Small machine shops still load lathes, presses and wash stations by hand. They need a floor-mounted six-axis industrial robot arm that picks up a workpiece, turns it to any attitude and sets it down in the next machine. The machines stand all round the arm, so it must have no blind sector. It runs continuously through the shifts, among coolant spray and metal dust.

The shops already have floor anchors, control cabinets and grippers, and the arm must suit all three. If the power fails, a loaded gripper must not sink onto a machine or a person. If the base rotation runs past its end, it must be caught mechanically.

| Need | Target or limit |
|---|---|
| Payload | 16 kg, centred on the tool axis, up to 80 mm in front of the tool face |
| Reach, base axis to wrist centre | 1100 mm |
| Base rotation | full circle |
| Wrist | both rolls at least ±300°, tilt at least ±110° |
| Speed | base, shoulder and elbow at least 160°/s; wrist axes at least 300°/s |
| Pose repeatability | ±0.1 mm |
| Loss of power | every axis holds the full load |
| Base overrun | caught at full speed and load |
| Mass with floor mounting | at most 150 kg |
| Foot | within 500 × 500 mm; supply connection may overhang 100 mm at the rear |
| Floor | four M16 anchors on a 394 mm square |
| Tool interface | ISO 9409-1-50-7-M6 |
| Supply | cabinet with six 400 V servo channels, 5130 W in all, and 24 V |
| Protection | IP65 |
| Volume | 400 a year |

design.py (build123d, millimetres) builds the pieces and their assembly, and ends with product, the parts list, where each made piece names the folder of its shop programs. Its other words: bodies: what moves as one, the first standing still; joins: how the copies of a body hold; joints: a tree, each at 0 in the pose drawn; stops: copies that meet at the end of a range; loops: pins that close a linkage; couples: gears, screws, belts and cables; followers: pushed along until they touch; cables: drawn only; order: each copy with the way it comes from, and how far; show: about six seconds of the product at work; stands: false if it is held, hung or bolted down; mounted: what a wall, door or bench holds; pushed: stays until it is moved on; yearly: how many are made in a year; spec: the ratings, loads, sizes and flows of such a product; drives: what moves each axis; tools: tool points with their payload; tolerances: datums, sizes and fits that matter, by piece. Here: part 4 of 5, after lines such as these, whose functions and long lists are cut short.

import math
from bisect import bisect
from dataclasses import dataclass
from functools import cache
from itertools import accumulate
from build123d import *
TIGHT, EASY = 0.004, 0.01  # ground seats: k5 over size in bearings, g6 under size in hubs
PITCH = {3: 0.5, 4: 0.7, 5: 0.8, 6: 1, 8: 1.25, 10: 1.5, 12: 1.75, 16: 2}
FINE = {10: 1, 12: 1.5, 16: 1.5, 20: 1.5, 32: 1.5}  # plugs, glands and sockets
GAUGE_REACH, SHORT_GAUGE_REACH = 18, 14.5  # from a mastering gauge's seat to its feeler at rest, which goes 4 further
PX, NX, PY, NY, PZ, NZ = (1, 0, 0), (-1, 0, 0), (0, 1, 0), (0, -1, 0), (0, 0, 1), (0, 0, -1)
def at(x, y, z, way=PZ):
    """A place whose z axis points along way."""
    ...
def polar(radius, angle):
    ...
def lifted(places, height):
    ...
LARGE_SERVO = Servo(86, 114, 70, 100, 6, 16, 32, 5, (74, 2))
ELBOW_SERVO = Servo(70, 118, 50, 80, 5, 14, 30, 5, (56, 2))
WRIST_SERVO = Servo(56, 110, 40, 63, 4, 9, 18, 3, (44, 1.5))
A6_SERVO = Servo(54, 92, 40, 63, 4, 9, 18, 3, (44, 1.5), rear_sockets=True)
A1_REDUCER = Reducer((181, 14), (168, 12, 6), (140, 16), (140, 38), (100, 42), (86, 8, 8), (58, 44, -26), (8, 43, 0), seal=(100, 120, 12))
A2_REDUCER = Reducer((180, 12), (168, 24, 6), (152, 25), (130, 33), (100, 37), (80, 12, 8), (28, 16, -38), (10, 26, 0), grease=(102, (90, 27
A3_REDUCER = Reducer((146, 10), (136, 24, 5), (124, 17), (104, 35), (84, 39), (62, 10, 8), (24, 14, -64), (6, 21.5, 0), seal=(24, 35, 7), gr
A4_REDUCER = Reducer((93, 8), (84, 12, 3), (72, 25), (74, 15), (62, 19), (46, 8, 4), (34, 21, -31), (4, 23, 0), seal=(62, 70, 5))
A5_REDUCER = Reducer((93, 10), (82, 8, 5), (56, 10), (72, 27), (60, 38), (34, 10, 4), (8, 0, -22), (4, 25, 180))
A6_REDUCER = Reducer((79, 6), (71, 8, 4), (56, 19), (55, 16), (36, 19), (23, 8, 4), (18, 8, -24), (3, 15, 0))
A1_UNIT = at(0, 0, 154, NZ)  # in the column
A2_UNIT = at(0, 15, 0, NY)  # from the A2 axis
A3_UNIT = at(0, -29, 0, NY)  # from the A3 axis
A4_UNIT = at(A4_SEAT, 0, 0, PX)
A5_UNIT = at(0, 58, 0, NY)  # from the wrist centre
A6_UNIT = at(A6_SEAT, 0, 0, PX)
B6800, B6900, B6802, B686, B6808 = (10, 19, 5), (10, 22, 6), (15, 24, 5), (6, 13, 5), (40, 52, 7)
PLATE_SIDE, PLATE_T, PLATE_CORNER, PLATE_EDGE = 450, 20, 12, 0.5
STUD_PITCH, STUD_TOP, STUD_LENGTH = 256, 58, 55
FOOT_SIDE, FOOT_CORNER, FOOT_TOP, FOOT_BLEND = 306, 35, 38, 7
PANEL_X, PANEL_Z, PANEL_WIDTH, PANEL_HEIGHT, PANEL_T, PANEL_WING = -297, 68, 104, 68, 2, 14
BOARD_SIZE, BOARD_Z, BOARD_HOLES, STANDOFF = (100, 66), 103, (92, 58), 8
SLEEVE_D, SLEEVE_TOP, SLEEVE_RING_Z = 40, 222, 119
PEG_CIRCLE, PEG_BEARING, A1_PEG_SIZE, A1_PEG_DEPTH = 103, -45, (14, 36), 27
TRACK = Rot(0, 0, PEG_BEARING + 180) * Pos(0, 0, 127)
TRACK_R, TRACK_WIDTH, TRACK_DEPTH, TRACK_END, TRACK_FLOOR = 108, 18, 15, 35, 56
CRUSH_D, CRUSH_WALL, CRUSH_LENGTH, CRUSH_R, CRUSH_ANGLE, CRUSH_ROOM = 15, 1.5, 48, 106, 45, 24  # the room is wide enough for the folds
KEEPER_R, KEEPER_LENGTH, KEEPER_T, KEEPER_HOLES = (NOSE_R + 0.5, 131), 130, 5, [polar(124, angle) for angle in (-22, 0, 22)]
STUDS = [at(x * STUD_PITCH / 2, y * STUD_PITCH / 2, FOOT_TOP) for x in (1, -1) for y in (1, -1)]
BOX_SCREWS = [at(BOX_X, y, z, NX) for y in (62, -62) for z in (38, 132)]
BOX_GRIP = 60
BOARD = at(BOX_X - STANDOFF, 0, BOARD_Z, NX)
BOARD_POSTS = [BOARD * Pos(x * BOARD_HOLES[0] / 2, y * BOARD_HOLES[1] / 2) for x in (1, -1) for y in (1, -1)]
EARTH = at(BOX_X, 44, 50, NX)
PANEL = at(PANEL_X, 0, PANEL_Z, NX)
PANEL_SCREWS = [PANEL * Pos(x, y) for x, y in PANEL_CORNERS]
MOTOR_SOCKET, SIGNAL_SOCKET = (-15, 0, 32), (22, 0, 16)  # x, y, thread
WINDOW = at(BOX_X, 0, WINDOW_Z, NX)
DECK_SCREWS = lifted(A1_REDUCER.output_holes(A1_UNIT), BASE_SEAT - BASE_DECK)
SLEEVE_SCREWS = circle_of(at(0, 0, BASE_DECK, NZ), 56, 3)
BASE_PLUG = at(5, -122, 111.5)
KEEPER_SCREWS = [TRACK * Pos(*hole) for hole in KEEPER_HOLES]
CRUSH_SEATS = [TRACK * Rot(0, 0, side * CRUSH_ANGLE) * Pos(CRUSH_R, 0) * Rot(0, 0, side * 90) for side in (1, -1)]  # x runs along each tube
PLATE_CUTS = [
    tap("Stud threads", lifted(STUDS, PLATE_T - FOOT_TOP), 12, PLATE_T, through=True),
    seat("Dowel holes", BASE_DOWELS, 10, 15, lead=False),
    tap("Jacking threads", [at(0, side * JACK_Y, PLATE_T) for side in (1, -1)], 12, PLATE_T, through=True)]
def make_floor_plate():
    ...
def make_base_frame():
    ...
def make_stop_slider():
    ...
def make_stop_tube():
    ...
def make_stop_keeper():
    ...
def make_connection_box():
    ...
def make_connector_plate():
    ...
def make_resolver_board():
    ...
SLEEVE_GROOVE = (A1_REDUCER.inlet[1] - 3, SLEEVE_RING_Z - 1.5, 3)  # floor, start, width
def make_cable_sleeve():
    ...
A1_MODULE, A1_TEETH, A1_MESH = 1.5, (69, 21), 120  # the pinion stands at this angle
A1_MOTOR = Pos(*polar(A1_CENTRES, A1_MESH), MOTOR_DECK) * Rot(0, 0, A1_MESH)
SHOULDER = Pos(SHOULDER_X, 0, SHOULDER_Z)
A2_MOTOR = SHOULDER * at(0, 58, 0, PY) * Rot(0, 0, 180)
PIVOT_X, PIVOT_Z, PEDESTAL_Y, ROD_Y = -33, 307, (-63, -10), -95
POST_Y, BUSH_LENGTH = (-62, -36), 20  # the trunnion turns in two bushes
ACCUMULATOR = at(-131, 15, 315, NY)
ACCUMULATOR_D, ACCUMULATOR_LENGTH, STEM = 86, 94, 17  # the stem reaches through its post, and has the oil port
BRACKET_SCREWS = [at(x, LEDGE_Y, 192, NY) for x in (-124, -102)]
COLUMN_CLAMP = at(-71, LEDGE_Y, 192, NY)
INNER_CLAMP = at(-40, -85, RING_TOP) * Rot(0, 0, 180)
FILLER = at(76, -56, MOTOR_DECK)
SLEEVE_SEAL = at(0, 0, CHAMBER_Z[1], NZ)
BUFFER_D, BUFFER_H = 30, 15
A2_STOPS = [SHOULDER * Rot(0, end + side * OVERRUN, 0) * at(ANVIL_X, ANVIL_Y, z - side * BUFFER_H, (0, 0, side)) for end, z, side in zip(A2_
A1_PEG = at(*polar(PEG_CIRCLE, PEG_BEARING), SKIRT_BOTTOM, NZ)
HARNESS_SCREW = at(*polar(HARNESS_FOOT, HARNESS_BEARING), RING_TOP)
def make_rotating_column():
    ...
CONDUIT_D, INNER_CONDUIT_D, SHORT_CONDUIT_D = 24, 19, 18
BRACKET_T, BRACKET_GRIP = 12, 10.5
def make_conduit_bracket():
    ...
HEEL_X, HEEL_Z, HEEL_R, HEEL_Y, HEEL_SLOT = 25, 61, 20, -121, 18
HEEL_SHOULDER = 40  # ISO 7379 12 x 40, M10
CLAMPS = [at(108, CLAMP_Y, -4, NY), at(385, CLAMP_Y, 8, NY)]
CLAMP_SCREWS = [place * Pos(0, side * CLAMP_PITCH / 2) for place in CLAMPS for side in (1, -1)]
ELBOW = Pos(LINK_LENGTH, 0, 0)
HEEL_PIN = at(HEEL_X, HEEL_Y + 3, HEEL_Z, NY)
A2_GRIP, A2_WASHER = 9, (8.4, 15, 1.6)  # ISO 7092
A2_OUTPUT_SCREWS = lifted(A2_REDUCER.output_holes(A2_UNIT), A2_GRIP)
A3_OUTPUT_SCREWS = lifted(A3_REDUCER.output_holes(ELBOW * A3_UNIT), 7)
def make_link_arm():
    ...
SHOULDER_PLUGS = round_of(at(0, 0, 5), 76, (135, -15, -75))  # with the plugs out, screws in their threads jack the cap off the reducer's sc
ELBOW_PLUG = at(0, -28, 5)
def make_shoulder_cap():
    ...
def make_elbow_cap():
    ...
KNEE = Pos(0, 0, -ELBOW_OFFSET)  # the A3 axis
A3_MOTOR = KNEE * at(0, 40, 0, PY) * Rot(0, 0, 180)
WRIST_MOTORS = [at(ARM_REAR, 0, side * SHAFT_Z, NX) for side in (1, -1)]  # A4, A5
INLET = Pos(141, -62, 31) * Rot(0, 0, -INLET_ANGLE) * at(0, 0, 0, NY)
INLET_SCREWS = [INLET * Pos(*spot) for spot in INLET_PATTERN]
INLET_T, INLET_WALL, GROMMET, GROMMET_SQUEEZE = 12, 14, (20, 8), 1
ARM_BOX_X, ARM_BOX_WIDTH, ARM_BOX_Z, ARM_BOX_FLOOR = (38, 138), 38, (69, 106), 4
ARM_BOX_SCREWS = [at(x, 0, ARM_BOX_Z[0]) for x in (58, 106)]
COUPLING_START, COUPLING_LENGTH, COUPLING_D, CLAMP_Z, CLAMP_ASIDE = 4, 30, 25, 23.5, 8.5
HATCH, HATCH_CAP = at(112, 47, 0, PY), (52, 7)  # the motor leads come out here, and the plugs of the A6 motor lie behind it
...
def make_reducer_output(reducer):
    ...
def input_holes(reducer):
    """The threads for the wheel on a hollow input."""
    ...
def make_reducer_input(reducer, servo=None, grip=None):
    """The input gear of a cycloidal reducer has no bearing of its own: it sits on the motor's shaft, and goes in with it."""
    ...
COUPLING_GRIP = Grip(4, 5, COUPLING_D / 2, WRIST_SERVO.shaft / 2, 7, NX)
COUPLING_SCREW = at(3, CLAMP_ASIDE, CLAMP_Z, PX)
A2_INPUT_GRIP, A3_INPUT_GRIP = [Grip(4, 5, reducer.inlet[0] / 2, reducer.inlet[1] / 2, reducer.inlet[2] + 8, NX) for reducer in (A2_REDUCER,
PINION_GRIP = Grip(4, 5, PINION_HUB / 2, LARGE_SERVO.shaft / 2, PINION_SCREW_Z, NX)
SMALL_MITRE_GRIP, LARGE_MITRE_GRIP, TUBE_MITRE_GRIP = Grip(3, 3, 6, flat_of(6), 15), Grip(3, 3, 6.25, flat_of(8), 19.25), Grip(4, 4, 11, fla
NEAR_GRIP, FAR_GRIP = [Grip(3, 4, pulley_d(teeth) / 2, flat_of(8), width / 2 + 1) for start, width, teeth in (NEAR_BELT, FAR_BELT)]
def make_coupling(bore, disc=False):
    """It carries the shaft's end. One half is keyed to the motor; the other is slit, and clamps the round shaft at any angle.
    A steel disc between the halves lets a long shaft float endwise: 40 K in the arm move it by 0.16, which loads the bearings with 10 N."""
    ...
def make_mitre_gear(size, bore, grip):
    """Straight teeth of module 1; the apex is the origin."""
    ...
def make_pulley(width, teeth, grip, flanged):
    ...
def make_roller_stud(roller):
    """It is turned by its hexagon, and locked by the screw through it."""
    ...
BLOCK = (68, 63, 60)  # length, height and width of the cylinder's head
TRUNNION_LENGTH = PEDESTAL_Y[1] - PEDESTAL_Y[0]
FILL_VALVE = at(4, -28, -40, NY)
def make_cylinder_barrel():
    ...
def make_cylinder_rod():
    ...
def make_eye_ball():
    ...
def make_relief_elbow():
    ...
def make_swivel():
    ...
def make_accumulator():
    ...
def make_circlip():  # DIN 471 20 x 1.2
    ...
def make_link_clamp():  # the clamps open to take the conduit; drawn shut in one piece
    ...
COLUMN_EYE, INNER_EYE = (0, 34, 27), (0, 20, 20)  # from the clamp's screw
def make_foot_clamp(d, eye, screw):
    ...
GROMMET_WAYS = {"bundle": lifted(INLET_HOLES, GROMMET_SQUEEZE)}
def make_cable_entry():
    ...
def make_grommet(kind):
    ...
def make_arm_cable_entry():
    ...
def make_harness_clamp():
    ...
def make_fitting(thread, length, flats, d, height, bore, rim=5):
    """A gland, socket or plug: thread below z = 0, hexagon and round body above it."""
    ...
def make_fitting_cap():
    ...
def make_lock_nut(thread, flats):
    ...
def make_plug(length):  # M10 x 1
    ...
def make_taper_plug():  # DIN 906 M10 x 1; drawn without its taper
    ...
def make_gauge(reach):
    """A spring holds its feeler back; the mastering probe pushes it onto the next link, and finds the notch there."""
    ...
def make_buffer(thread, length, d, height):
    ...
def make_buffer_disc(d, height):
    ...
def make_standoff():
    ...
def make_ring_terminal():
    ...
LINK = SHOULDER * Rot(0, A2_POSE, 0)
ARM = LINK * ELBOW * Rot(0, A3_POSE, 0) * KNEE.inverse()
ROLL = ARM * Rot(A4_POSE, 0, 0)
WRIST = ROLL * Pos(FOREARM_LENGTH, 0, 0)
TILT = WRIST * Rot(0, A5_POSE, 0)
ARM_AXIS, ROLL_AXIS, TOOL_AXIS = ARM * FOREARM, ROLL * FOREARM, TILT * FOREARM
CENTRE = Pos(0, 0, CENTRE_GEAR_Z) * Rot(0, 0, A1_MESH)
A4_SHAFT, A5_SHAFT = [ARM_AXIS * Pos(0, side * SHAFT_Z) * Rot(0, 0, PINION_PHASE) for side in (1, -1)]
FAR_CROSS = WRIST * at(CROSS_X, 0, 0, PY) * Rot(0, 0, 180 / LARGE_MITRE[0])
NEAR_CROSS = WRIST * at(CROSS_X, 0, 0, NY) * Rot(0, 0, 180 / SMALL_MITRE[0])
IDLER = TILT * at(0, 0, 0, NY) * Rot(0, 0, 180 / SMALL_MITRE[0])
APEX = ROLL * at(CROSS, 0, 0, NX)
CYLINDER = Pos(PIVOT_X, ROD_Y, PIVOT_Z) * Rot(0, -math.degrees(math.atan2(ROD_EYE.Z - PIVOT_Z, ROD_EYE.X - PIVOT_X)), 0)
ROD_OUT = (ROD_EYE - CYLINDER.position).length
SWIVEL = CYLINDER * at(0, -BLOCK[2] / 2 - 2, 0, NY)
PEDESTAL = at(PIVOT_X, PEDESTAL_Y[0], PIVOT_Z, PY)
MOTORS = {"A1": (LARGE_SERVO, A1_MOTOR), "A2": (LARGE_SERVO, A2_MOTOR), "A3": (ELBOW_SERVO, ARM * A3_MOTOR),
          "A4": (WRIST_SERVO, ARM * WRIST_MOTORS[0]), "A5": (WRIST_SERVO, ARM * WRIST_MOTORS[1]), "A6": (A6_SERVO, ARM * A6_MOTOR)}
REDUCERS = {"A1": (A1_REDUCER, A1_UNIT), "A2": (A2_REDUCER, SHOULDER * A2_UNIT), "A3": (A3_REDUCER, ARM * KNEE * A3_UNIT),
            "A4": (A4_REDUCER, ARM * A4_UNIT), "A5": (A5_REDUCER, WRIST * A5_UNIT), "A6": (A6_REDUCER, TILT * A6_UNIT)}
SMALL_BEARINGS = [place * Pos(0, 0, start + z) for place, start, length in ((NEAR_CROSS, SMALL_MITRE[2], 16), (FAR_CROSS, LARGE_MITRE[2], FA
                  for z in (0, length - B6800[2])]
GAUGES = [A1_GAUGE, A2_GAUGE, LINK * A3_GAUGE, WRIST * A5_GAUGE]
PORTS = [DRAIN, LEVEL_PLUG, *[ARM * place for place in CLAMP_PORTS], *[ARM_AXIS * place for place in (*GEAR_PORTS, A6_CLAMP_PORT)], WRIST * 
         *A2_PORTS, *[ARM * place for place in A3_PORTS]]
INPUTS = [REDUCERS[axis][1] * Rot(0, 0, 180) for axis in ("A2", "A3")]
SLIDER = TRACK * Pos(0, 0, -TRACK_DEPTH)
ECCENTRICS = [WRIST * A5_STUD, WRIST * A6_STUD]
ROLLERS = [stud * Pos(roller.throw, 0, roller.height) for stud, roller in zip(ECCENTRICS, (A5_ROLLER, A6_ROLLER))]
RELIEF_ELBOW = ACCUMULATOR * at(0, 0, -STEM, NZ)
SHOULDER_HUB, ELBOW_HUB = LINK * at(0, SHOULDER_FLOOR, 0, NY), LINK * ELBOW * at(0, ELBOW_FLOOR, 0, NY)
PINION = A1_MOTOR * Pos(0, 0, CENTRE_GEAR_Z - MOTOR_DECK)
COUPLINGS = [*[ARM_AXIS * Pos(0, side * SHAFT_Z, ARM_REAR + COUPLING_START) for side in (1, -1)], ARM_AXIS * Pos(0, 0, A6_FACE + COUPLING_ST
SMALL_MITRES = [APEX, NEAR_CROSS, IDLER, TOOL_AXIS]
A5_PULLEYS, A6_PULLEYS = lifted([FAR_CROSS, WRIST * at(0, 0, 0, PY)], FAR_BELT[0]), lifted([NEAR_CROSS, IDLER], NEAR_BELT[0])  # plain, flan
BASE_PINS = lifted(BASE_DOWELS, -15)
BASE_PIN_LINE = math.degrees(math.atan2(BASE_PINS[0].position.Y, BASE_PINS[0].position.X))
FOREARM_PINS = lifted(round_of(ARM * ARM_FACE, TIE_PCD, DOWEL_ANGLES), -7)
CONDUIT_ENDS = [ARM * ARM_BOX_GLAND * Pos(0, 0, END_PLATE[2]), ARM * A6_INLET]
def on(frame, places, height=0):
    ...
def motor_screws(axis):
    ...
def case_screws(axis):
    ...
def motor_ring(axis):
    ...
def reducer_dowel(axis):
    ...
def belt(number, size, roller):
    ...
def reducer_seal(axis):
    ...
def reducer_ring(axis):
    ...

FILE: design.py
SCREWS = {  # thread, length, places
    "A1 case screw": (6, 25, case_screws("A1")),
    "A1 output screw": (8, 25, DECK_SCREWS),
    "Centre gear screw": (4, 16, on(CENTRE, CENTRE_GEAR_SCREWS, -4.5)),
    "Sleeve screw": (4, 10, lifted(SLEEVE_SCREWS, 4)),
    "Keeper screw": (6, 16, lifted(KEEPER_SCREWS, KEEPER_T)),
    "Harness clamp screw": (6, 12, lifted([HARNESS_SCREW], 5)),
    "Board screw": (3, 6, lifted(BOARD_POSTS, 1.6)),
    "Earth screw": (5, 8, lifted([EARTH], 1)),
    "Box screw": (6, 70, lifted(BOX_SCREWS, BOX_GRIP)),
    "Connector plate screw": (4, 8, lifted(PANEL_SCREWS, PANEL_T)),
    "A1 motor screw": (6, 16, motor_screws("A1")),
    "A2 motor screw": (6, 16, motor_screws("A2")),
    "A2 case screw": (6, 25, case_screws("A2")),
    "A2 output screw": (8, 25, on(LINK, A2_OUTPUT_SCREWS, A2_WASHER[2])),
    "Bracket screw": (6, 20, lifted(BRACKET_SCREWS, BRACKET_GRIP)),
    "Column clamp screw": (6, 16, lifted([COLUMN_CLAMP], 5)),
    "Inner clamp screw": (5, 12, lifted([INNER_CLAMP], 5)),
    "Link clamp screw": (5, 16, on(LINK, CLAMP_SCREWS, 8)),
    "A3 case screw": (5, 20, case_screws("A3")),
    "A3 output screw": (8, 20, on(LINK, A3_OUTPUT_SCREWS)),
    "A3 motor screw": (5, 16, motor_screws("A3")),
    "Wrist motor screw": (4, 14, motor_screws("A4") + motor_screws("A5")),
    "A6 motor screw": (4, 14, motor_screws("A6")),
    "Conduit flange screw": (5, 20, on(ARM, INLET_SCREWS, INLET_T)),
    "Arm box screw": (5, 12, on(ARM, ARM_BOX_SCREWS, ARM_BOX_FLOOR)),
    "Box lid screw": (3, 8, on(ARM, BOX_LID_SCREWS, BOX_LID_T)),
    "Coupling screw": (4, 10, [place * COUPLING_SCREW for place in COUPLINGS]),
    "Tie screw": (5, 120, on(ARM_AXIS, TIE_HEADS, -5.5)),
    "Ring screw": (5, 25, on(ARM_AXIS, RING_HEADS, -5.5)),
    "A4 case screw": (3, 14, case_screws("A4")),
    "A4 wheel screw": (3, 10, on(ROLL * A4_UNIT * Pos(0, 0, A4_REDUCER.inlet[2]), A4_WHEEL_SCREWS, -3.2)),
    "A4 output screw": (4, 10, on(ROLL_AXIS, OUTPUT_HEADS, -4.5)),
    "Fork screw": (4, 12, on(WRIST, FORK_HOLES)),
    "A5 case screw": (5, 20, on(WRIST, A5_CASE_HOLES[:STUD_HOLE] + A5_CASE_HOLES[STUD_HOLE + 1:], A5_REDUCER.flange[1])),
    "A5 output screw": (4, 12, on(TILT, A5_OUTPUT_SCREWS)),
    "A5 roller screw": (A5_ROLLER.screw, 35, lifted(ECCENTRICS[:1], A5_ROLLER.grip)),
    "A6 roller screw": (A6_ROLLER.screw, 10, lifted(ECCENTRICS[1:], A6_ROLLER.grip)),
    "Belt lid screw": (3, 8, on(WRIST, [LID_SCREW], LID_T)),
    "Side cover screw": (4, 10, on(WRIST, COVER_THREADS, COVER_GRIP)),
    "Short cover screw": (4, 6, on(WRIST, [INTO_LID], COVER_GRIP)),
    "Belt cover screw": (3, 10, on(WRIST, BELT_COVER_SCREWS, BELT_COVER_GRIP)),
    "Wave generator screw": (3, 12, lifted([TOOL_AXIS], WAVE_HUB + WAVE_BORE + WAVE_WEB)),
    "Collar screw": (4, 20, on(TOOL_AXIS, COLLAR_SCREWS)),
    "Tool flange screw": (4, 10, on(TOOL_AXIS, TOOL_HEADS, -4.2))}


def gripping(*hubs):
    """Thread, length and places of the set screws in those (grip, frames)."""
    return hubs[0][0].d, hubs[0][0].length, [frame * grip.screw() for grip, frames in hubs for frame in frames]


SET_SCREWS = {
    "Motor set screw": gripping((PINION_GRIP, [PINION]), (COUPLING_GRIP, COUPLINGS), (A2_INPUT_GRIP, INPUTS[:1]), (A3_INPUT_GRIP, INPUTS[1:])),
    "Tube set screw": gripping((TUBE_MITRE_GRIP, [APEX])),
    "Gear set screw": gripping((SMALL_MITRE_GRIP, SMALL_MITRES), (LARGE_MITRE_GRIP, [FAR_CROSS])),
    "Pulley set screw": gripping((FAR_GRIP, A5_PULLEYS), (NEAR_GRIP, A6_PULLEYS)),
    "Sleeve set screw": (4, 4, on(WRIST, [NEAR_LOCK], 4 - EASY / 2)),
    "Far sleeve set screw": (4, 10, on(WRIST, [FAR_LOCK], 10 - EASY / 2)),
    "Head set screw": (4, 10, on(TILT, [TRUNNION_LOCK, INPUT_LOCK], 10 - EASY / 2))}


def screws(name):
    d, length, places = (SCREWS | SET_SCREWS)[name]
    return [place * (make_screw if name in SCREWS else make_set_screw)(d, length) for place in places]


def copies(piece, places):
    return [place * piece for place in places]


if __name__ == "__main__":
    assembly = Compound(children=[
        Location() * make_floor_plate(),  # Floor plate-1
        BASE_PINS[0] * make_dowel(10, 24),  # Base dowel-1
        BASE_PINS[1] * Rot(0, 0, BASE_PIN_LINE) * make_diamond_pin(10, 24, 15),  # Base diamond pin-1
        *copies(make_stud(), lifted(STUDS, STUD_TOP - FOOT_TOP)),  # Stud
        *copies(make_ring(13, 24, 2.5), STUDS),  # Washer
        *copies(make_nut(), lifted(STUDS, 2.5)),  # Nut
        Location() * make_base_frame(),  # Base frame-1
        SLIDER * make_stop_slider(),  # Stop slider-1
        *copies(make_stop_tube(), [place * at(-CRUSH_LENGTH / 2, 0, CRUSH_D / 2 - TRACK_DEPTH, PX) for place in CRUSH_SEATS]),  # Stop tube
        TRACK * make_stop_keeper(),  # Stop keeper-1
        Location() * make_cable_sleeve(),  # Cable sleeve-1
        Pos(0, 0, SLEEVE_RING_Z) * make_o_ring(SLEEVE_GROOVE[0], 2),  # Sleeve O-ring-1
        WINDOW * make_cable_entry(),  # Cable entry-1
        *copies(make_standoff(), BOARD_POSTS),  # Standoff
        BOARD * make_resolver_board(),  # Resolver board-1
        EARTH * make_ring_terminal(),  # Earth terminal-1
        Location() * make_connection_box(),  # Connection box-1
        PANEL * make_connector_plate(),  # Connector plate-1
        PANEL * Pos(*MOTOR_SOCKET[:2], PANEL_T) * make_fitting(32, 10, 37, 34, 22, 0),  # Motor socket-1
        PANEL * Pos(*MOTOR_SOCKET[:2], -3) * make_lock_nut(32, 36),  # Motor socket nut-1
        PANEL * Pos(*SIGNAL_SOCKET[:2], PANEL_T) * make_fitting(16, 10, 18, 16, 16, 0),  # Signal socket-1
        PANEL * Pos(*SIGNAL_SOCKET[:2], -3) * make_lock_nut(16, 19),  # Signal socket nut-1
        A1_UNIT * make_reducer_case(A1_REDUCER),  # A1 reducer case-1
        A1_UNIT * make_reducer_output(A1_REDUCER),  # A1 reducer output-1
        A1_UNIT * Rot(0, 0, -A1_MESH) * make_reducer_input(A1_REDUCER),  # A1 reducer input-1
        reducer_seal("A1"),  # A1 seal-1
        CENTRE * make_a1_centre_gear(),  # A1 centre gear-1
        PINION * make_a1_pinion(),  # A1 pinion-1
        A1_MOTOR * make_servo_case(LARGE_SERVO),  # A1 motor-1
        A1_MOTOR * make_servo_rotor(LARGE_SERVO),  # A1 motor rotor-1
        Location() * make_rotating_column(),  # Rotating column-1
        A1_PEG * Pos(0, 0, -A1_PEG_DEPTH) * make_dowel(*A1_PEG_SIZE),  # Stop peg-1
        SLEEVE_SEAL * Pos(0, 0, -7) * make_shaft_seal(SLEEVE_D, 52, 7),  # Sleeve seal-1
        FILLER * make_fitting(12, 9, 17, 20, 24, 0),  # Oil filler-1
        Location() * make_harness_clamp(),  # Harness clamp-1
        *copies(make_buffer(8, 10, BUFFER_D, BUFFER_H), A2_STOPS),  # Stop buffer
        *copies(make_buffer(16, 22, STOP_PIN_D, STOP_PIN_H), on(ARM, A3_STOPS)),  # Stop pin
        *copies(make_buffer_disc(*HEAD_BUFFER), on(TILT, HEAD_BUFFERS)),  # Head buffer
        *copies(make_gauge(GAUGE_REACH), GAUGES),  # Zero gauge
        WRIST * A4_GAUGE * make_gauge(SHORT_GAUGE_REACH),  # Short zero gauge-1
        BASE_PLUG * make_plug(8),  # Screw plug-1
        *copies(make_taper_plug(), PORTS),  # Taper plug
        *copies(make_plug(5), [*on(SHOULDER_HUB, SHOULDER_PLUGS), ELBOW_HUB * ELBOW_PLUG]),  # Cap plug
        SHOULDER * A2_UNIT * make_reducer_case(A2_REDUCER),  # A2 reducer case-1
        LINK * A2_UNIT * make_reducer_output(A2_REDUCER),  # A2 reducer output-1
        INPUTS[0] * make_reducer_input(A2_REDUCER, LARGE_SERVO, A2_INPUT_GRIP),  # A2 reducer input-1
        A2_MOTOR * make_servo_case(LARGE_SERVO),  # A2 motor-1
        A2_MOTOR * make_servo_rotor(LARGE_SERVO),  # A2 motor rotor-1
        Location() * make_conduit_bracket(),  # Conduit bracket-1
        COLUMN_CLAMP * make_foot_clamp(CONDUIT_D, COLUMN_EYE, 6),  # Column clamp-1
        INNER_CLAMP * make_foot_clamp(INNER_CONDUIT_D, INNER_EYE, 5),  # Inner clamp-1
        ACCUMULATOR * make_accumulator(),  # Accumulator-1
        RELIEF_ELBOW * make_relief_elbow(),  # Relief elbow-1
        *copies(make_ring(20, 23, BUSH_LENGTH, 0.4), [PEDESTAL, PEDESTAL * Pos(0, 0, TRUNNION_LENGTH - BUSH_LENGTH)]),  # Pedestal bush
        CYLINDER * make_cylinder_barrel(),  # Counterbalance cylinder-1
        CYLINDER * Pos(ROD_OUT, 0, 0) * make_cylinder_rod(),  # Counterbalance rod-1
        LINK * at(HEEL_X, ROD_Y, HEEL_Z, NY) * make_eye_ball(),  # Rod eye ball-1
        CYLINDER * FILL_VALVE * make_fitting(10, 8, 17, 16, 12, 0),  # Fill valve-1
        SWIVEL * make_swivel(),  # Oil swivel-1
        PEDESTAL * Pos(0, 0, TRUNNION_LENGTH + 0.15) * make_circlip(),  # Trunnion circlip-1
        LINK * make_link_arm(),  # Link arm-1
        LINK * HEEL_PIN * Pos(0, 0, 0.2) * make_heel_pin(),  # Heel pin-1
        *copies(make_ring(*A2_WASHER), on(LINK, A2_OUTPUT_SCREWS)),  # A2 washer
        SHOULDER_HUB * make_shoulder_cap(),  # Shoulder cap-1
        ELBOW_HUB * make_elbow_cap(),  # Elbow cap-1
        *copies(make_link_clamp(), on(LINK, CLAMPS)),  # Link clamp
        ARM * KNEE * A3_UNIT * make_reducer_case(A3_REDUCER),  # A3 reducer case-1
        LINK * ELBOW * A3_UNIT * make_reducer_output(A3_REDUCER),  # A3 reducer output-1
        INPUTS[1] * make_reducer_input(A3_REDUCER, ELBOW_SERVO, A3_INPUT_GRIP),  # A3 reducer input-1
        reducer_seal("A3"),  # A3 seal-1
        *copies(make_o_ring(*POST_RING), on(ARM, GREASE_POSTS, (POST_GAP - POST_GROOVE) / 2)),  # Grease O-ring
        ARM * A3_MOTOR * make_servo_case(ELBOW_SERVO),  # A3 motor-1
        ARM * A3_MOTOR * make_servo_rotor(ELBOW_SERVO),  # A3 motor rotor-1
        ARM * make_arm_housing(),  # Arm housing-1
        ARM * HATCH * make_arm_cable_entry(),  # Arm cable entry-1
        ARM * GROMMET_WAYS["bundle"][0] * make_grommet(0),  # Power grommet-1
        ARM * GROMMET_WAYS["bundle"][1] * make_grommet(1),  # Signal grommet-1
        ARM * INLET * make_conduit_flange(),  # Conduit flange-1
        ARM * make_arm_box(),  # Arm box-1
        ARM * Pos(0, 0, ARM_BOX_Z[1]) * make_arm_box_lid(),  # Arm box lid-1
        ARM * ARM_BOX_GLAND * make_box_end_plate(),  # Box end plate-1
        *copies(make_fitting(20, 10, 24, 20, 22, FITTING_BORE, rim=12), CONDUIT_ENDS),  # Conduit fitting
        *copies(make_fitting_cap(), lifted(CONDUIT_ENDS, 12)),  # Conduit fitting cap
        ARM * A6_SOCKETS[0] * make_fitting(A6_SOCKET_D[0], 5, 18, 16, 14, 0),  # A6 socket-1
        ARM * A6_SOCKETS[1] * make_fitting(A6_SOCKET_D[1], 5, 14, 12, 14, 0),  # A6 signal socket-1
        ARM * WRIST_MOTORS[0] * make_servo_case(WRIST_SERVO),  # A4 motor-1
        COUPLINGS[0] * at(0, 0, -COUPLING_START, NZ) * make_servo_rotor(WRIST_SERVO),  # A4 motor rotor-1
        ARM * WRIST_MOTORS[1] * make_servo_case(WRIST_SERVO),  # A5 motor-1
        COUPLINGS[1] * at(0, 0, -COUPLING_START, NZ) * make_servo_rotor(WRIST_SERVO),  # A5 motor rotor-1
        ARM * A6_MOTOR * make_servo_case(A6_SERVO),  # A6 motor-1
        COUPLINGS[2] * at(0, 0, -COUPLING_START, NZ) * make_servo_rotor(A6_SERVO),  # A6 motor rotor-1
        *copies(make_coupling(10, disc=True), COUPLINGS[:2]),  # Coupling
        COUPLINGS[2] * make_coupling(8),  # A6 coupling-1
        *copies(make_connecting_shaft(), [A4_SHAFT, A5_SHAFT]),  # Connecting shaft

        *copies(make_inner_ring(B6900), lifted([A4_SHAFT, A5_SHAFT], GEAR_FLOOR - 6)),  # Shaft bearing inner ring
        *copies(make_outer_ring(B6900), lifted([A4_SHAFT, A5_SHAFT], GEAR_FLOOR - 6)),  # Shaft bearing outer ring
        *copies(make_key(14), [shaft * CONNECTING_SHAFT_CUTS[0].places[0] for shaft in (A4_SHAFT, A5_SHAFT)]),  # Pinion key
        *copies(make_wrist_pinion(), [A4_SHAFT * at(0, 0, GEAR_FLOOR + 24, NZ), A5_SHAFT * at(0, 0, GEAR_FLOOR)]),  # Wrist pinion
        FOREARM_PINS[0] * make_dowel(5, 14),  # Forearm dowel-1
        FOREARM_PINS[1] * Rot(0, 0, DOWEL_ANGLES[0]) * make_diamond_pin(5, 14, 7),  # Forearm diamond pin-1
        ARM_AXIS * make_forearm_tube(),  # Forearm tube-1
        ARM_AXIS * make_a4_ring(),  # A4 ring-1
        ARM * A4_UNIT * make_reducer_case(A4_REDUCER),  # A4 reducer case-1
        ROLL * A4_UNIT * make_reducer_output(A4_REDUCER),  # A4 reducer output-1
        ROLL * A4_UNIT * make_reducer_input(A4_REDUCER),  # A4 reducer input-1
        ROLL * A4_UNIT * Pos(0, 0, A4_REDUCER.inlet[2]) * make_a4_wheel(),  # A4 wheel-1
        reducer_seal("A4"),  # A4 seal-1
        ROLL_AXIS * make_a4_output_flange(),  # A4 output flange-1
        ROLL_AXIS * Pos(*polar(FORK_PCD / 2, FORK_DOWEL[2]), FORK_REAR - FORK_DOWEL[1] / 2) * Rot(0, 0, FORK_DOWEL[2]) * make_diamond_pin(*FORK_DOWEL[:2], FORK_DOWEL[1] / 2),  # Fork dowel-1
        ROLL_AXIS * make_a5_tube(),  # A5 tube-1
        *copies(make_inner_ring(B6802), [ROLL_AXIS * Pos(0, 0, z) for z in (GEAR_FLOOR - 5, TUBE_BEARING)]),  # Tube bearing inner ring
        *copies(make_outer_ring(B6802), [ROLL_AXIS * Pos(0, 0, z) for z in (GEAR_FLOOR - 5, TUBE_BEARING)]),  # Tube bearing outer ring
        ROLL_AXIS * A5_TUBE_CUTS[0].places[0] * make_key(8),  # Wheel key-1
        ROLL_AXIS * Pos(0, 0, GEAR_FLOOR) * make_a5_wheel(),  # A5 wheel-1
        APEX * make_mitre_gear(LARGE_MITRE, 15, TUBE_MITRE_GRIP),  # A5 mitre pinion-1
        ROLL_AXIS * make_a6_shaft(),  # A6 shaft-1
        APEX * Pos(0, 0, 19.5) * make_inner_ring(B686),  # A6 shaft bearing inner ring-1
        APEX * Pos(0, 0, 19.5) * make_outer_ring(B686),  # A6 shaft bearing outer ring-1
        *copies(make_mitre_gear(SMALL_MITRE, 6, SMALL_MITRE_GRIP), SMALL_MITRES),  # A6 mitre gear
        WRIST * make_wrist_fork(),  # Wrist fork-1
        FAR_CROSS * make_mitre_gear(LARGE_MITRE, 8, LARGE_MITRE_GRIP),  # A5 mitre gear-1
        FAR_CROSS * make_far_cross_shaft(),  # Far cross shaft-1
        FAR_CROSS * Pos(0, 0, LARGE_MITRE[2]) * make_far_bearing_sleeve(),  # Far bearing sleeve-1
        *copies(make_near_cross_shaft(), [NEAR_CROSS, IDLER]),  # Near cross shaft
        *copies(make_bearing_sleeve(), [SMALL_BEARINGS[0], SMALL_BEARINGS[6]]),  # Bearing sleeve
        SMALL_BEARINGS[1] * Pos(0, 0, B6800[2]) * make_shim(*NEAR_SHIM),  # Near shim-1
        SMALL_BEARINGS[2] * Pos(0, 0, -SHIM) * make_shim(*FAR_SHIM),  # Far shim-1
        *copies(make_inner_ring(B6800), SMALL_BEARINGS),  # Gear bearing inner ring
        *copies(make_outer_ring(B6800), SMALL_BEARINGS),  # Gear bearing outer ring
        A5_PULLEYS[0] * make_pulley(*FAR_BELT[1:], FAR_GRIP, False),  # A5 plain pulley-1
        A5_PULLEYS[1] * make_pulley(*FAR_BELT[1:], FAR_GRIP, True),  # A5 pulley-1
        A6_PULLEYS[0] * make_pulley(*NEAR_BELT[1:], NEAR_GRIP, False),  # A6 plain pulley-1
        A6_PULLEYS[1] * make_pulley(*NEAR_BELT[1:], NEAR_GRIP, True),  # A6 pulley-1
        belt(0, FAR_BELT, A5_ROLLER),  # A5 belt-1
        belt(1, NEAR_BELT, A6_ROLLER),  # A6 belt-1
        ECCENTRICS[0] * make_roller_stud(A5_ROLLER),  # A5 roller stud-1
        ROLLERS[0] * make_ring(A5_ROLLER.bore, A5_ROLLER.d, A5_ROLLER.width),  # A5 roller-1
        ECCENTRICS[1] * make_roller_stud(A6_ROLLER),  # A6 roller stud-1
        ROLLERS[1] * make_ring(A6_ROLLER.bore, A6_ROLLER.d, A6_ROLLER.width),  # A6 roller-1
        WRIST * A5_UNIT * make_reducer_case(A5_REDUCER),  # A5 reducer case-1
        TILT * A5_UNIT * make_reducer_output(A5_REDUCER),  # A5 reducer output-1
        WRIST * A5_UNIT * make_reducer_input(A5_REDUCER),  # A5 reducer input-1
        WRIST * at(0, NEAR_FACE, 0, NY) * make_side_cover(),  # Side cover-1
        WRIST * at(0, LID_FACE, 0, NY) * make_belt_lid(),  # Belt lid-1
        WRIST * make_belt_cover(),  # Belt cover-1
        TILT * make_tilting_head(),  # Tilting head-1
        SMALL_BEARINGS[4] * make_trunnion(),  # Trunnion-1
        IDLER * Pos(0, 0, EAR_INSIDE) * make_inner_ring(B6808),  # Support bearing inner ring-1
        IDLER * Pos(0, 0, EAR_INSIDE) * make_outer_ring(B6808),  # Support bearing outer ring-1
        TOOL_AXIS * make_a6_input_shaft(),  # A6 input shaft-1
        TOOL_AXIS * Pos(0, 0, SMALL_MITRE[2]) * make_ring(*INPUT_SPACER),  # Input spacer-1
        TILT * A6_UNIT * make_reducer_case(A6_REDUCER),  # A6 reducer case-1
        TILT * A6_UNIT * make_reducer_output(A6_REDUCER),  # A6 reducer output-1
        TILT * A6_UNIT * make_reducer_input(A6_REDUCER),  # A6 reducer input-1
        TOOL_AXIS * make_a6_collar(),  # A6 collar-1
        TOOL_AXIS * at(0, 0, COLLAR_FRONT - 1.5, NZ) * make_shaft_seal(*A6_SEAL),  # A6 seal-1
        TOOL_AXIS * make_tool_flange(),  # Tool flange-1
        motor_ring("A1"),  # A1 motor O-ring-1
        motor_ring("A2"),  # A2 motor O-ring-1
        motor_ring("A3"),  # A3 motor O-ring-1
        motor_ring("A4"),  # A4 motor O-ring-1
        motor_ring("A5"),  # A5 motor O-ring-1
        motor_ring("A6"),  # A6 motor O-ring-1
        reducer_ring("A1"),  # A1 reducer O-ring-1
        reducer_ring("A2"),  # A2 reducer O-ring-1
        reducer_ring("A3"),  # A3 reducer O-ring-1
        reducer_ring("A4"),  # A4 reducer O-ring-1
        reducer_ring("A5"),  # A5 reducer O-ring-1
        reducer_ring("A6"),  # A6 reducer O-ring-1
        reducer_dowel("A1"),  # A1 reducer dowel-1
        reducer_dowel("A2"),  # A2 reducer dowel-1
        reducer_dowel("A3"),  # A3 reducer dowel-1
        reducer_dowel("A4"),  # A4 reducer dowel-1
        reducer_dowel("A5"),  # A5 reducer dowel-1
        reducer_dowel("A6"),  # A6 reducer dowel-1
        *screws("A1 case screw"),  # A1 case screw
        *screws("A1 output screw"),  # A1 output screw
        *screws("Centre gear screw"),  # Centre gear screw
        *screws("Sleeve screw"),  # Sleeve screw
        *screws("Keeper screw"),  # Keeper screw
        *screws("Harness clamp screw"),  # Harness clamp screw
        *screws("Board screw"),  # Board screw
        *screws("Earth screw"),  # Earth screw
        *screws("Box screw"),  # Box screw
        *screws("Connector plate screw"),  # Connector plate screw
        *screws("A1 motor screw"),  # A1 motor screw
        *screws("A2 motor screw"),  # A2 motor screw
        *screws("A2 case screw"),  # A2 case screw
        *screws("A2 output screw"),  # A2 output screw
        *screws("Bracket screw"),  # Bracket screw
        *screws("Column clamp screw"),  # Column clamp screw
        *screws("Inner clamp screw"),  # Inner clamp screw
        *screws("Link clamp screw"),  # Link clamp screw
        *screws("A3 case screw"),  # A3 case screw
        *screws("A3 output screw"),  # A3 output screw
        *screws("A3 motor screw"),  # A3 motor screw
        *screws("Wrist motor screw"),  # Wrist motor screw
        *screws("A6 motor screw"),  # A6 motor screw
        *screws("Conduit flange screw"),  # Conduit flange screw
        *screws("Arm box screw"),  # Arm box screw
        *screws("Box lid screw"),  # Box lid screw
        *screws("Coupling screw"),  # Coupling screw
        *screws("Tie screw"),  # Tie screw
        *screws("Ring screw"),  # Ring screw
        *screws("A4 case screw"),  # A4 case screw
        *screws("A4 wheel screw"),  # A4 wheel screw
        *screws("A4 output screw"),  # A4 output screw
        *screws("Fork screw"),  # Fork screw
        *screws("A5 case screw"),  # A5 case screw
        *screws("A5 output screw"),  # A5 output screw
        *screws("A5 roller screw"),  # A5 roller screw
        *screws("A6 roller screw"),  # A6 roller screw
        *screws("Belt lid screw"),  # Belt lid screw
        *screws("Side cover screw"),  # Side cover screw
        *screws("Short cover screw"),  # Short cover screw
        *screws("Belt cover screw"),  # Belt cover screw
        *screws("Wave generator screw"),  # Wave generator screw
        *screws("Collar screw"),  # Collar screw
        *screws("Tool flange screw"),  # Tool flange screw
        *screws("Motor set screw"),  # Motor set screw
        *screws("Tube set screw"),  # Tube set screw
        *screws("Gear set screw"),  # Gear set screw
        *screws("Pulley set screw"),  # Pulley set screw
        *screws("Sleeve set screw"),  # Sleeve set screw
        *screws("Far sleeve set screw"),  # Far sleeve set screw
        *screws("Head set screw"),  # Head set screw
    ])


# ---------------------------------------------------------------- the product
ORANGE, GREY, BLACK = "#e2571a paint", "#4b5257 paint", "#1c1e20 paint"
WORLD = Location()


def point(frame, x=0, y=0, z=0):
    return [round(v, 3) for v in (frame * Pos(x, y, z)).position]


def way(frame, direction=PZ):
    return [round(v, 6) for v in ((frame * Pos(direction)).position - frame.position).normalized()]


def made(name, material, finish, **more):
    return {name: {"folder": name.lower().replace(" ", "_"), "material": material, "finish": finish, **more}}


def bought(name, sold_as, material, finish, grams, threads=()):
    return {name: {"bought": sold_as, "material": material, "finish": finish, "grams": grams, **({"threads": list(threads)} if threads else {})}}


def stock(name, sold_as):
    return {name: {"bought": sold_as}}


def bearing(name, sold_as):
    return stock(f"{name} inner ring", sold_as) | stock(f"{name} outer ring", sold_as)


def male(d, length, pitch, start=0):
    return {"male": True, "d": d, "pitch": pitch, "from": [0, 0, start], "to": [0, 0, start - length]}


def female(places, d, depth, pitch=0):
    return [{"male": False, "d": d, "pitch": pitch or PITCH[d], "from": point(place), "to": point(place, z=-depth)} for place in places]


def hub(grip):
    return female([grip.place(grip.hub)], grip.d, grip.hub - grip.shaft)


def motor(axis, watts, torque, speed, brake, grams):
    servo = MOTORS[axis][0]
    name = f"AC servo motor, {servo.side} mm flange, 400 V {watts} W, {torque} N m, to {speed} rpm, with resolver, winding sensor and 24 V brake {brake} N m"
    if servo is LARGE_SERVO:  # the shafts of A1 and A2 stand in their reducers' oil and grease
        name += ", oil-tight flange with fkm shaft seal"
    return (bought(f"{axis} motor", name, "aluminium", BLACK, round(0.95 * grams)) | bought(f"{axis} motor rotor", name, "steel", "bright steel", round(0.05 * grams))
            | stock(f"{axis} motor O-ring", "ORING {}x{}".format(*servo.ring)))


def reducer_unit(axis, name, grams, finish="grey steel", grip=None):
    reducer = REDUCERS[axis][0]
    d, pin = reducer.output_bolts[2], reducer.dowel[0]
    inlet = female(*input_holes(reducer), 2 * input_holes(reducer)[1]) if reducer.inlet[1] > 20 else hub(grip) if grip else ()
    return (bought(f"{axis} reducer case", name, "alloy steel", finish, grams[0], female(FLANGE_THREADS, 3, 8) if reducer is A5_REDUCER else ())
            | bought(f"{axis} reducer output", name, "bearing steel", "bright steel", grams[1], female(reducer.output_holes(WORLD), d, 2 * d))
            | bought(f"{axis} reducer input", name, "alloy steel", "bright steel", grams[2], inlet)
            | stock(f"{axis} reducer O-ring", "ORING {}x{}".format(*pilot_ring(reducer)[:2]))
            | bought(f"{axis} reducer dowel", f"diamond locating pin {pin} p6 x {2 * pin}, hardened and ground", "steel", "steel", round(0.01 * pin ** 3, 1)))


def roller_unit(axis, roller, grams):
    name = f"belt roller {roller.d} x {roller.width} on sealed needles, with eccentric stud, throw {roller.throw}"
    return bought(f"{axis} roller stud", name, "steel", "steel", grams[0]) | bought(f"{axis} roller", name, "bearing steel", "bright steel", grams[1])


SCREW_FINISH = (dict.fromkeys(("A2 case screw", "A3 case screw", "Fork screw", "Bracket screw", "Belt lid screw"), ORANGE)
                | dict.fromkeys(("Side cover screw", "Short cover screw", "Link clamp screw", "Conduit flange screw", "Tool flange screw"), "zinc steel"))
CYLINDER_NAME = "hydraulic counterbalance cylinder 20/12 x 110, trunnion mounted, rod eye with sealed PTFE-lined spherical bearing, 250 bar"
FITTING_NAME = "conduit fitting M20 x 1.5 for 18 mm conduit, with seal and cap, IP68"
COUPLING_THREADS = hub(COUPLING_GRIP) + female(lifted([COUPLING_SCREW], -4), 4, 8)
# The foundry delivers the A356 castings heat-treated to T6; the material's name leaves that out
# The small ball bearings are ordered sealed on both sides and with clearance C3; their seals keep the gears' grease off the belts
PIECES = {
    **made("Floor plate", "mild steel S235", GREY, threads=female(PLATE_CUTS[0].places, 12, PLATE_T)), **made("Base frame", "ductile iron", GREY), **made("Connection box", "aluminium A356", GREY),
    **made("Connector plate", "stainless steel 304", "stainless steel"), **made("Resolver board", "FR4", "green plastic"), **made("Cable sleeve", "acetal (POM)", "black plastic"),
    **made("Rotating column", "ductile iron", ORANGE), **made("Conduit bracket", "aluminium A356", ORANGE), **made("Link arm", "aluminium A356", ORANGE),
    **made("Shoulder cap", "aluminium 6061-T6", ORANGE), **made("Elbow cap", "aluminium 6061-T6", ORANGE),
    **made("Stop slider", "alloy steel 42CrMo4", "blackened steel"), **made("Stop keeper", "structural steel S355", "zinc steel"), **made("Stop tube", "mild steel S235", "zinc steel"),
    **made("Arm box lid", "aluminium 5052-H32", "aluminium"), **made("Belt lid", "mild steel S235", ORANGE),
    **made("Arm housing", "aluminium A356", ORANGE), **made("Conduit flange", "acetal (POM)", "black plastic"), **made("Arm box", "aluminium 6061-T6", "aluminium"),
    **made("Box end plate", "stainless steel 304", "grey steel"), **made("Forearm tube", "aluminium 6061-T6", ORANGE), **made("A4 ring", "steel C45", "blackened steel"),
    **made("A4 output flange", "steel C45", ORANGE), **made("Wrist fork", "aluminium A356", ORANGE), **made("Side cover", "aluminium 6061-T6", ORANGE),
    **made("Belt cover", "aluminium A356", ORANGE), **made("Tilting head", "aluminium A356", ORANGE), **made("A6 collar", "steel C45", "blackened steel"),
    **made("Tool flange", "alloy steel 42CrMo4", "nickel"),
    **{name: entry for gear in ("A1 centre gear", "A1 pinion", "A4 wheel", "A5 wheel", "Wrist pinion") for name, entry in made(gear, "case-hardening steel 16MnCr5", "steel").items()},
    **{name: entry for shaft in ("Connecting shaft", "A5 tube", "A6 shaft", "Near cross shaft", "Far cross shaft", "A6 input shaft") for name, entry in made(shaft, "alloy steel 42CrMo4", "steel").items()},
    **{name: entry for sleeve in ("Bearing sleeve", "Far bearing sleeve", "Trunnion") for name, entry in made(sleeve, "steel C45", "steel").items()},
    **motor("A1", 1500, 4, 5000, 5, 4200), **motor("A2", 1500, 4, 5000, 5, 4200), **motor("A3", 750, 1.8, 5000, 2.5, 2600),
    **motor("A4", 500, 0.64, 8000, 1, 1300), **motor("A5", 500, 0.64, 8000, 1, 1300), **motor("A6", 380, 0.45, 8000, 0.5, 1050),
    **reducer_unit("A1", "cycloidal reducer size 27, hollow, with main bearings and a seat for the output seal, 36.57 to 1, 265 N m", (4500, 2400, 320), "blackened steel"),
    **reducer_unit("A2", "cycloidal reducer size 40, greased, with main bearings, output seal, two grease holes and keyed input gear, 121 to 1, 412 N m", (5600, 2200, 180), ORANGE, A2_INPUT_GRIP),
    **reducer_unit("A3", "cycloidal reducer size 20, greased, with main bearings, output seal, closed back with seal seat and two grease holes, and keyed input gear with ground shank, 121 to 1, 167 N m", (2900, 1450, 220), ORANGE, A3_INPUT_GRIP),
    **reducer_unit("A4", "strain wave reducer, hollow unit 20, high torque, crossed rollers, seat for the output seal, notched flange, 80 to 1, 44 N m, bore 21", (850, 280, 170)),
    **reducer_unit("A5", "strain wave reducer, shaft unit 20, high torque, crossed rollers, 80 to 1, 44 N m", (620, 720, 20), ORANGE),
    **reducer_unit("A6", "strain wave reducer, unit 17, crossed rollers, 80 to 1, 22 N m", (530, 100, 55), "blackened steel"),
    **bearing("Shaft bearing", "BEARING 6900"), **bearing("Tube bearing", "BEARING 6802"), **bearing("A6 shaft bearing", "BEARING 686"), **bearing("Gear bearing", "BEARING 6800"),
    **bought("Support bearing inner ring", "thin section ball bearing 40 x 52 x 7, radial, sealed", "bearing steel", "bright steel", 14),
    **bought("Support bearing outer ring", "thin section ball bearing 40 x 52 x 7, radial, sealed", "bearing steel", "bright steel", 19),
    **bought("Coupling", "single-disc clamp coupling 25 x 30, bores 9 keyed and 10 slit, 3 N m, 10000 rpm, end float 0.3 at 60 N/mm", "steel", "steel", 82, COUPLING_THREADS),
    **bought("A6 coupling", "rigid clamp coupling 25 x 30, bores 9 keyed and 8 slit, 12 N m", "steel", "steel", 93, COUPLING_THREADS),
    **bought("A5 mitre pinion", "mitre gear, module 1, 30 teeth, case-hardened, bore 15 with flat", "alloy steel", "steel", 38, hub(TUBE_MITRE_GRIP)),
    **bought("A5 mitre gear", "mitre gear, module 1, 30 teeth, case-hardened, bore 8 with flat", "alloy steel", "steel", 22, hub(LARGE_MITRE_GRIP)),
    **bought("A6 mitre gear", "mitre gear, module 1, 18 teeth, case-hardened, bore 6 with flat", "alloy steel", "steel", 10, hub(SMALL_MITRE_GRIP)),
    **bought("A5 pulley", "timing pulley GT 3M, 24 teeth, 9 mm belt, two flanges, bore 8 with flat", "aluminium", "aluminium", 10, hub(FAR_GRIP)),
    **bought("A5 plain pulley", "timing pulley GT 3M, 24 teeth, 9 mm belt, no flanges, bore 8 with flat", "aluminium", "aluminium", 9, hub(FAR_GRIP)),
    **bought("A6 pulley", "timing pulley GT 3M, 20 teeth, 6 mm belt, two flanges, bore 8 with flat", "aluminium", "aluminium", 5, hub(NEAR_GRIP)),
    **bought("A6 plain pulley", "timing pulley GT 3M, 20 teeth, 6 mm belt, no flanges, bore 8 with flat", "aluminium", "aluminium", 4, hub(NEAR_GRIP)),
    **bought("A5 belt", "timing belt GT 3M, 3 mm pitch, 9 wide, endless, 207 long, 69 teeth", "rubber", "black rubber", 5),
    **bought("A6 belt", "timing belt GT 3M, 3 mm pitch, 6 wide, endless, 195 long, 65 teeth", "rubber", "black rubber", 3),
    **roller_unit("A5", A5_ROLLER, (29, 26)), **roller_unit("A6", A6_ROLLER, (4, 18)),
    **{name: entry for shim, size in (("Near shim", NEAR_SHIM), ("Far shim", FAR_SHIM))
       for name, entry in bought(shim, "shim ring {} x {} x {}, steel, DIN 988, chosen from 0.1 to 1 thick".format(*size, SHIM), "steel", "steel", 1.7).items()},
    **bought("Input spacer", "spacer sleeve 10 x 12 x 7, steel, faces ground", "steel", "steel", 1.8),
    **bought("Pinion key", "parallel key DIN 6885 A 3 x 3 x 14", "steel", "steel", 1), **bought("Wheel key", "parallel key DIN 6885 A 3 x 3 x 8", "steel", "steel", 0.5),
    **bought("Sleeve seal", "rotary shaft seal 40 x 52 x 7, type A, nbr", "rubber", "black rubber", 13),
    **bought("A1 seal", "rotary shaft seal {} x {} x {}, type A, nbr".format(*A1_REDUCER.seal), "rubber", "black rubber", 99),
    **bought("A3 seal", "rotary shaft seal {} x {} x {}, type A, fkm".format(*A3_REDUCER.seal), "rubber", "black rubber", 8),
    **bought("A4 seal", "rotary shaft seal {} x {} x {}, type G, fkm".format(*A4_REDUCER.seal), "rubber", "black rubber", 9),
    **stock("Grease O-ring", "ORING {}x{}".format(*POST_RING)),
    **bought("A6 seal", "rotary shaft seal 42 x 52 x 4, type G, fkm", "rubber", "black rubber", 5),
    **bought("Cable entry", "split push-in cable entry 70 x 36 for twelve leads, with strain relief, IP65", "TPE", "grey plastic", 12), **stock("Sleeve O-ring", f"ORING {SLEEVE_GROOVE[0]}x2"),
    **bought("Arm cable entry", "split push-in cable entry 52 x 7 for eight leads, with strain relief, IP65", "TPE", "black plastic", 15),
    **bought("Power grommet", "slit sealing grommet 20 x 9 with four holes, for leads of 6, 5, 5 and 4.5, epdm, IP66", "rubber", "black rubber", 2.3),
    **bought("Signal grommet", "slit sealing grommet 20 x 9 with four holes, for leads of 5, 5, 5 and 4.5, epdm, IP66", "rubber", "black rubber", 2.5),
    **bought("Harness clamp", "split cable clamp 46 with insert for twelve leads, with foot, polyamide", "PA6", "black plastic", 22),
    **bought("Counterbalance cylinder", CYLINDER_NAME, "steel", BLACK, 2250, female([at(0, -BLOCK[2] / 2 - 2, 0, NY)], 12, 12, FINE[12]) + female([FILL_VALVE], 10, 9, FINE[10])),
    **bought("Counterbalance rod", CYLINDER_NAME, "steel", "chrome", 195), **bought("Rod eye ball", CYLINDER_NAME, "bearing steel", "chrome", 25),
    **bought("Oil swivel", "hydraulic swivel elbow M12 x 1.5 with hose port and shut filling coupling, 250 bar", "steel", "zinc steel", 190, [male(12, 9, FINE[12])]),
    **bought("Fill valve", "hydraulic test coupling M10 x 1 with cap, for a pressure gauge, 400 bar", "steel", "zinc steel", 25, [male(10, 8, FINE[10])]),
    **bought("Accumulator", "diaphragm accumulator 0.32 l, 250 bar, stem M20 x 1.5 with oil port M12 x 1.5", "steel", BLACK, 1700,
             [male(20, STEM, FINE[20]), *female([at(0, 0, -STEM, NZ)], 12, 11, FINE[12])]),
    **bought("Relief elbow", "hydraulic elbow M12 x 1.5 with sealing ring, hose port and relief valve 210 bar", "steel", "zinc steel", 110, [male(12, 9, FINE[12])]),
    **bought("Pedestal bush", "wrapped bush 20 x 23 x 20, PTFE lined", "steel", "steel", 15),
    **bought("Heel pin", "shoulder screw ISO 7379 12 x 40, M10, class 12.9, ground shoulder", "alloy steel", ORANGE, 60, [male(10, 16, PITCH[10], -HEEL_SHOULDER)]),
    **bought("A2 washer", "washer ISO 7092 8.4 x 15 x 1.6, hardened 300 HV, captive on its screw", "steel", "blackened steel", 1.5),
    **bought("Trunnion circlip", "shaft circlip DIN 471 20 x 1.2, groove 19 x 1.3", "spring steel", "blackened steel", 1.3),
    **bought("Link clamp", "conduit clamp 24, two screws, polyamide", "PA6", "black plastic", 12),
    **bought("Column clamp", "conduit clamp 24, with foot, polyamide", "PA6", "black plastic", 12),
    **bought("Inner clamp", "conduit clamp 19, with foot, polyamide", "PA6", "black plastic", 9),
    **bought("Conduit fitting", FITTING_NAME, "brass", "nickel", 50, [male(20, 10, FINE[20])]), **bought("Conduit fitting cap", FITTING_NAME, "PA6", "black plastic", 4),
    **bought("A6 socket", "circular connector M16, keyed, 8 pins, panel, 630 V 8 A, with a crimp insert that comes out", "brass", "nickel", 22, [male(16, 5, FINE[16])]),
    **bought("A6 signal socket", "circular connector M12, A-coded, 8 pins, panel thread M12 x 1.5, 30 V 2 A, with a crimp insert that comes out", "brass", "nickel", 13, [male(12, 5, FINE[12])]),
    **bought("Motor socket", "circular connector M32, keyed, 34 pins, panel, 630 V 16 A (X30, motors and brakes)", "brass", "nickel", 140, [male(32, 10, FINE[32])]),
    **bought("Signal socket", "circular connector M16, keyed, 12 pins, panel, 60 V 3 A (X31, data)", "brass", "nickel", 25, [male(16, 10, FINE[16])]),
    **bought("Motor socket nut", "hex lock nut M32x1.5", "brass", "nickel", 9, female([at(0, 0, 3)], 32, 3, FINE[32])),
    **bought("Signal socket nut", "hex lock nut M16x1.5", "brass", "nickel", 3, female([at(0, 0, 3)], 16, 3, FINE[16])),
    **bought("Earth terminal", "ring terminal M5, 2.5 mm2", "copper", "tin", 1.2),
    **bought("Standoff", "hexagon standoff M3 x 8, male and female", "brass", "nickel", 1.6, [male(3, 6, PITCH[3], -STANDOFF), *female([WORLD], 3, 6)]),
    **bought("Oil filler", "oil filler with breather M12 x 1.5", "PA6", "black plastic", 9, [male(12, 9, FINE[12])]),
    **bought("Screw plug", "screw plug DIN908 M10x1, steel, hexagon socket 5", "steel", "zinc steel", 7, [male(10, 8, FINE[10])]),
    **bought("Cap plug", "short blanking plug M10 x 1, 5 long, hexagon socket 5", "steel", ORANGE, 5, [male(10, 5, FINE[10])]),
    **bought("Taper plug", "taper plug DIN 906 M10 x 1, hexagon socket 5, with sealant", "steel", "blackened steel", 4, [male(10, 8, FINE[10])]),
    **bought("Zero gauge", f"mastering gauge cartridge M6 with sprung feeler, reach {GAUGE_REACH} to {GAUGE_REACH + 4}", "steel", ORANGE, 4, [male(6, 6, PITCH[6])]),
    **bought("Short zero gauge", f"mastering gauge cartridge M6 with sprung feeler, reach {SHORT_GAUGE_REACH} to {SHORT_GAUGE_REACH + 4}", "steel", ORANGE, 3.5, [male(6, 6, PITCH[6])]),
    **bought("Stop buffer", "stop buffer 30 x 15, polyurethane 95 A on a steel plate with stud M8", "TPU", "#b8420f plastic", 26, [male(8, 10, PITCH[8])]),
    **bought("Stop pin", "stop pin M16, class 10.9, with a polyurethane sleeve 26 x 12", "steel", "#b8420f plastic", 52, [male(16, 22, PITCH[16])]),
    **bought("Stop peg", "hardened dowel pin {} m6 x {}, steel, DIN 6325".format(*A1_PEG_SIZE), "hardened steel, 60 HRC", "blackened steel", 43),
    **bought("Head buffer", "buffer disc 16 x 6, polyurethane 95 A", "TPU", "#b8420f plastic", 1.4),
    **{name: {"bought": sold_as, "finish": "zinc steel"} for name, sold_as in (("Stud", f"ROD M12x{STUD_LENGTH}"), ("Nut", "ISO4032 M12"), ("Washer", "ISO7089 M12"))},
    **stock("Base dowel", "ISO2338 10x24"), **stock("Forearm dowel", "ISO2338 5x14"), **bought("Fork dowel", "diamond locating pin {} x {} with collar, hardened".format(*FORK_DOWEL), "steel", "steel", 1),
    **bought("Base diamond pin", "diamond locating pin 10 x 24 with collar, hardened", "steel", "steel", 12), **bought("Forearm diamond pin", "diamond locating pin 5 x 14 with collar, hardened", "steel", "steel", 2),
    **{name: {"bought": f"ISO4026 M{d}x{length}"} for name, (d, length, places) in SET_SCREWS.items()},
    **{name: {"bought": f"ISO4762 M{d}x{length}", **({"finish": SCREW_FINISH[name]} if name in SCREW_FINISH else {})} for name, (d, length, places) in SCREWS.items()}}


def each(*names):
    """Copies by name: all of a kind of screw, "Name-2 3" for the second and third, else the only one."""
    out = []
    for name in names:
        piece, dash, numbers = name.rpartition("-")
        if dash and numbers[0].isdigit():
            out += [f"{piece}-{k}" for k in numbers.split()]
        else:
            out += [f"{name}-{k + 1}" for k in range(len(SCREWS[name][2]) if name in SCREWS else 1)]
    return out


A2_WASHERS = "A2 washer-" + " ".join(str(k + 1) for k in range(len(A2_OUTPUT_SCREWS)))
BODIES = {
    "base": each("Floor plate", "Base frame"),
    "slider": each("Stop slider"),
    "column": each("Rotating column", "A1 reducer case", "A1 reducer O-ring", "A1 seal", "A1 case screw", "Sleeve seal", "Oil filler", "Taper plug-2 11 12", "Stop peg", "A1 motor", "A1 motor O-ring", "A1 motor screw",
                   "A2 reducer case", "A2 reducer O-ring", "A2 case screw", "A2 motor", "A2 motor O-ring", "A2 motor screw", "Stop buffer-1 2", "Zero gauge-1 2", "Harness clamp", "Harness clamp screw",
                   "Conduit bracket", "Bracket screw", "Column clamp", "Column clamp screw", "Inner clamp", "Inner clamp screw", "Accumulator", "Relief elbow", "Pedestal bush-1 2"),
    "A1 centre gear": each("A1 reducer input", "A1 centre gear", "Centre gear screw"),
    "A1 rotor": each("A1 motor rotor", "A1 pinion", "Motor set screw-1"),
    "A2 rotor": each("A2 motor rotor", "A2 reducer input", "Motor set screw-5"),
    "cylinder": each("Counterbalance cylinder", "Oil swivel", "Fill valve", "Trunnion circlip"),
    "rod": each("Counterbalance rod"),
    "link arm": each("Link arm", "A2 reducer output", "A2 reducer dowel", "A2 output screw", A2_WASHERS, "A3 reducer output", "A3 reducer dowel", "A3 output screw", "Heel pin", "Rod eye ball",
                     "Shoulder cap", "Elbow cap", "Cap plug-1 2 3 4", "Zero gauge-3", "Link clamp-1 2", "Link clamp screw"),
    "arm": each("Arm housing", "A3 reducer case", "A3 reducer O-ring", "A3 seal", "Grease O-ring-1 2", "A3 case screw", "A3 motor", "A3 motor O-ring", "A3 motor screw",
                "Stop pin-1 2", "Taper plug-3 4 5 6 7 13 14", "Arm cable entry",
                "Power grommet", "Signal grommet", "Conduit flange", "Conduit flange screw", "Arm box", "Arm box screw", "Arm box lid", "Box lid screw", "Box end plate",
                "Conduit fitting-1 2", "Conduit fitting cap-1 2", "A6 socket", "A6 signal socket",
                "A4 motor", "A4 motor O-ring", "A5 motor", "A5 motor O-ring", "Wrist motor screw", "A6 motor", "A6 motor O-ring", "A6 motor screw",
                "Forearm tube", "Forearm dowel", "Forearm diamond pin", "Tie screw", "Shaft bearing outer ring-1 2", "Tube bearing outer ring-1",
                "A4 ring", "Ring screw", "A4 reducer case", "A4 reducer O-ring", "A4 case screw", "A4 seal"),
    "A3 rotor": each("A3 motor rotor", "A3 reducer input", "Motor set screw-6"),
    "A4 rotor": each("A4 motor rotor", "Coupling-1", "Motor set screw-2", "Coupling screw-1", "Connecting shaft-1", "Shaft bearing inner ring-1", "Pinion key-1", "Wrist pinion-1"),
    "A5 rotor": each("A5 motor rotor", "Coupling-2", "Motor set screw-3", "Coupling screw-2", "Connecting shaft-2", "Shaft bearing inner ring-2", "Pinion key-2", "Wrist pinion-2"),
    "A4 wave generator": each("A4 reducer input", "A4 wheel", "A4 wheel screw"),
    "wrist": each("Wrist fork", "A4 reducer output", "A4 reducer dowel", "A4 output flange", "A4 output screw", "Fork dowel", "Fork screw", "Tube bearing outer ring-2", "Short zero gauge", "Zero gauge-4",
                  "Bearing sleeve-1", "Far bearing sleeve", "Near shim", "Far shim", "Sleeve set screw", "Far sleeve set screw", "Gear bearing outer ring-1 2 3 4", "Taper plug-8", "A5 reducer case", "A5 reducer O-ring", "A5 case screw",
                  "A5 belt", "A6 belt", "A5 roller stud", "A5 roller screw", "A6 roller stud", "A6 roller screw",
                  "Support bearing outer ring", "Side cover", "Side cover screw", "Short cover screw", "Belt cover", "Belt cover screw", "Belt lid", "Belt lid screw"),
    "A5 tube": each("A5 tube", "A5 wheel", "Wheel key", "A5 mitre pinion", "Tube set screw", "Tube bearing inner ring-1 2", "A6 shaft bearing outer ring"),
    "A5 cross shaft": each("Far cross shaft", "A5 mitre gear", "Gear set screw-5", "A5 plain pulley", "Pulley set screw-1", "Gear bearing inner ring-3 4"),
    "A5 roller": each("A5 roller"),
    "A5 wave generator": each("A5 reducer input", "A5 pulley", "Pulley set screw-2"),
    "A6 rotor": each("A6 motor rotor", "A6 coupling", "Motor set screw-4", "Coupling screw-3", "A6 shaft", "A6 shaft bearing inner ring", "A6 mitre gear-1", "Gear set screw-1"),
    "A6 cross shaft": each("Near cross shaft-1", "A6 mitre gear-2", "Gear set screw-2", "A6 plain pulley", "Pulley set screw-3", "Gear bearing inner ring-1 2"),
    "A6 roller": each("A6 roller"),
    "head": each("Tilting head", "A5 reducer output", "A5 reducer dowel", "A5 output screw", "Trunnion", "Support bearing inner ring", "Bearing sleeve-2", "Head set screw-1 2", "Gear bearing outer ring-5 6 7 8",
                 "A6 reducer case", "A6 reducer O-ring", "A6 collar", "Collar screw", "A6 seal", "Head buffer-1 2", "Taper plug-9 10"),
    "A6 idler": each("Near cross shaft-2", "A6 mitre gear-3", "Gear set screw-3", "A6 pulley", "Pulley set screw-4", "Gear bearing inner ring-5 6"),
    "A6 wave generator": each("A6 reducer input", "Wave generator screw", "A6 input shaft", "Input spacer", "A6 mitre gear-4", "Gear set screw-4", "Gear bearing inner ring-7 8"),
    "flange": each("Tool flange", "A6 reducer output", "A6 reducer dowel", "Tool flange screw")}


def hinge(name, parent, child, frame, direction=PZ, limits=None, pose=0):
    return {"name": name, "type": "hinge", "on": parent, "moves": child, "at": point(frame), "axis": way(frame, direction),
            **({"range": [round(limit - pose, 1) for limit in limits]} if limits else {})}


def spins(name, parent, frame, direction=PZ):
    return hinge(name, parent, name, frame, direction)
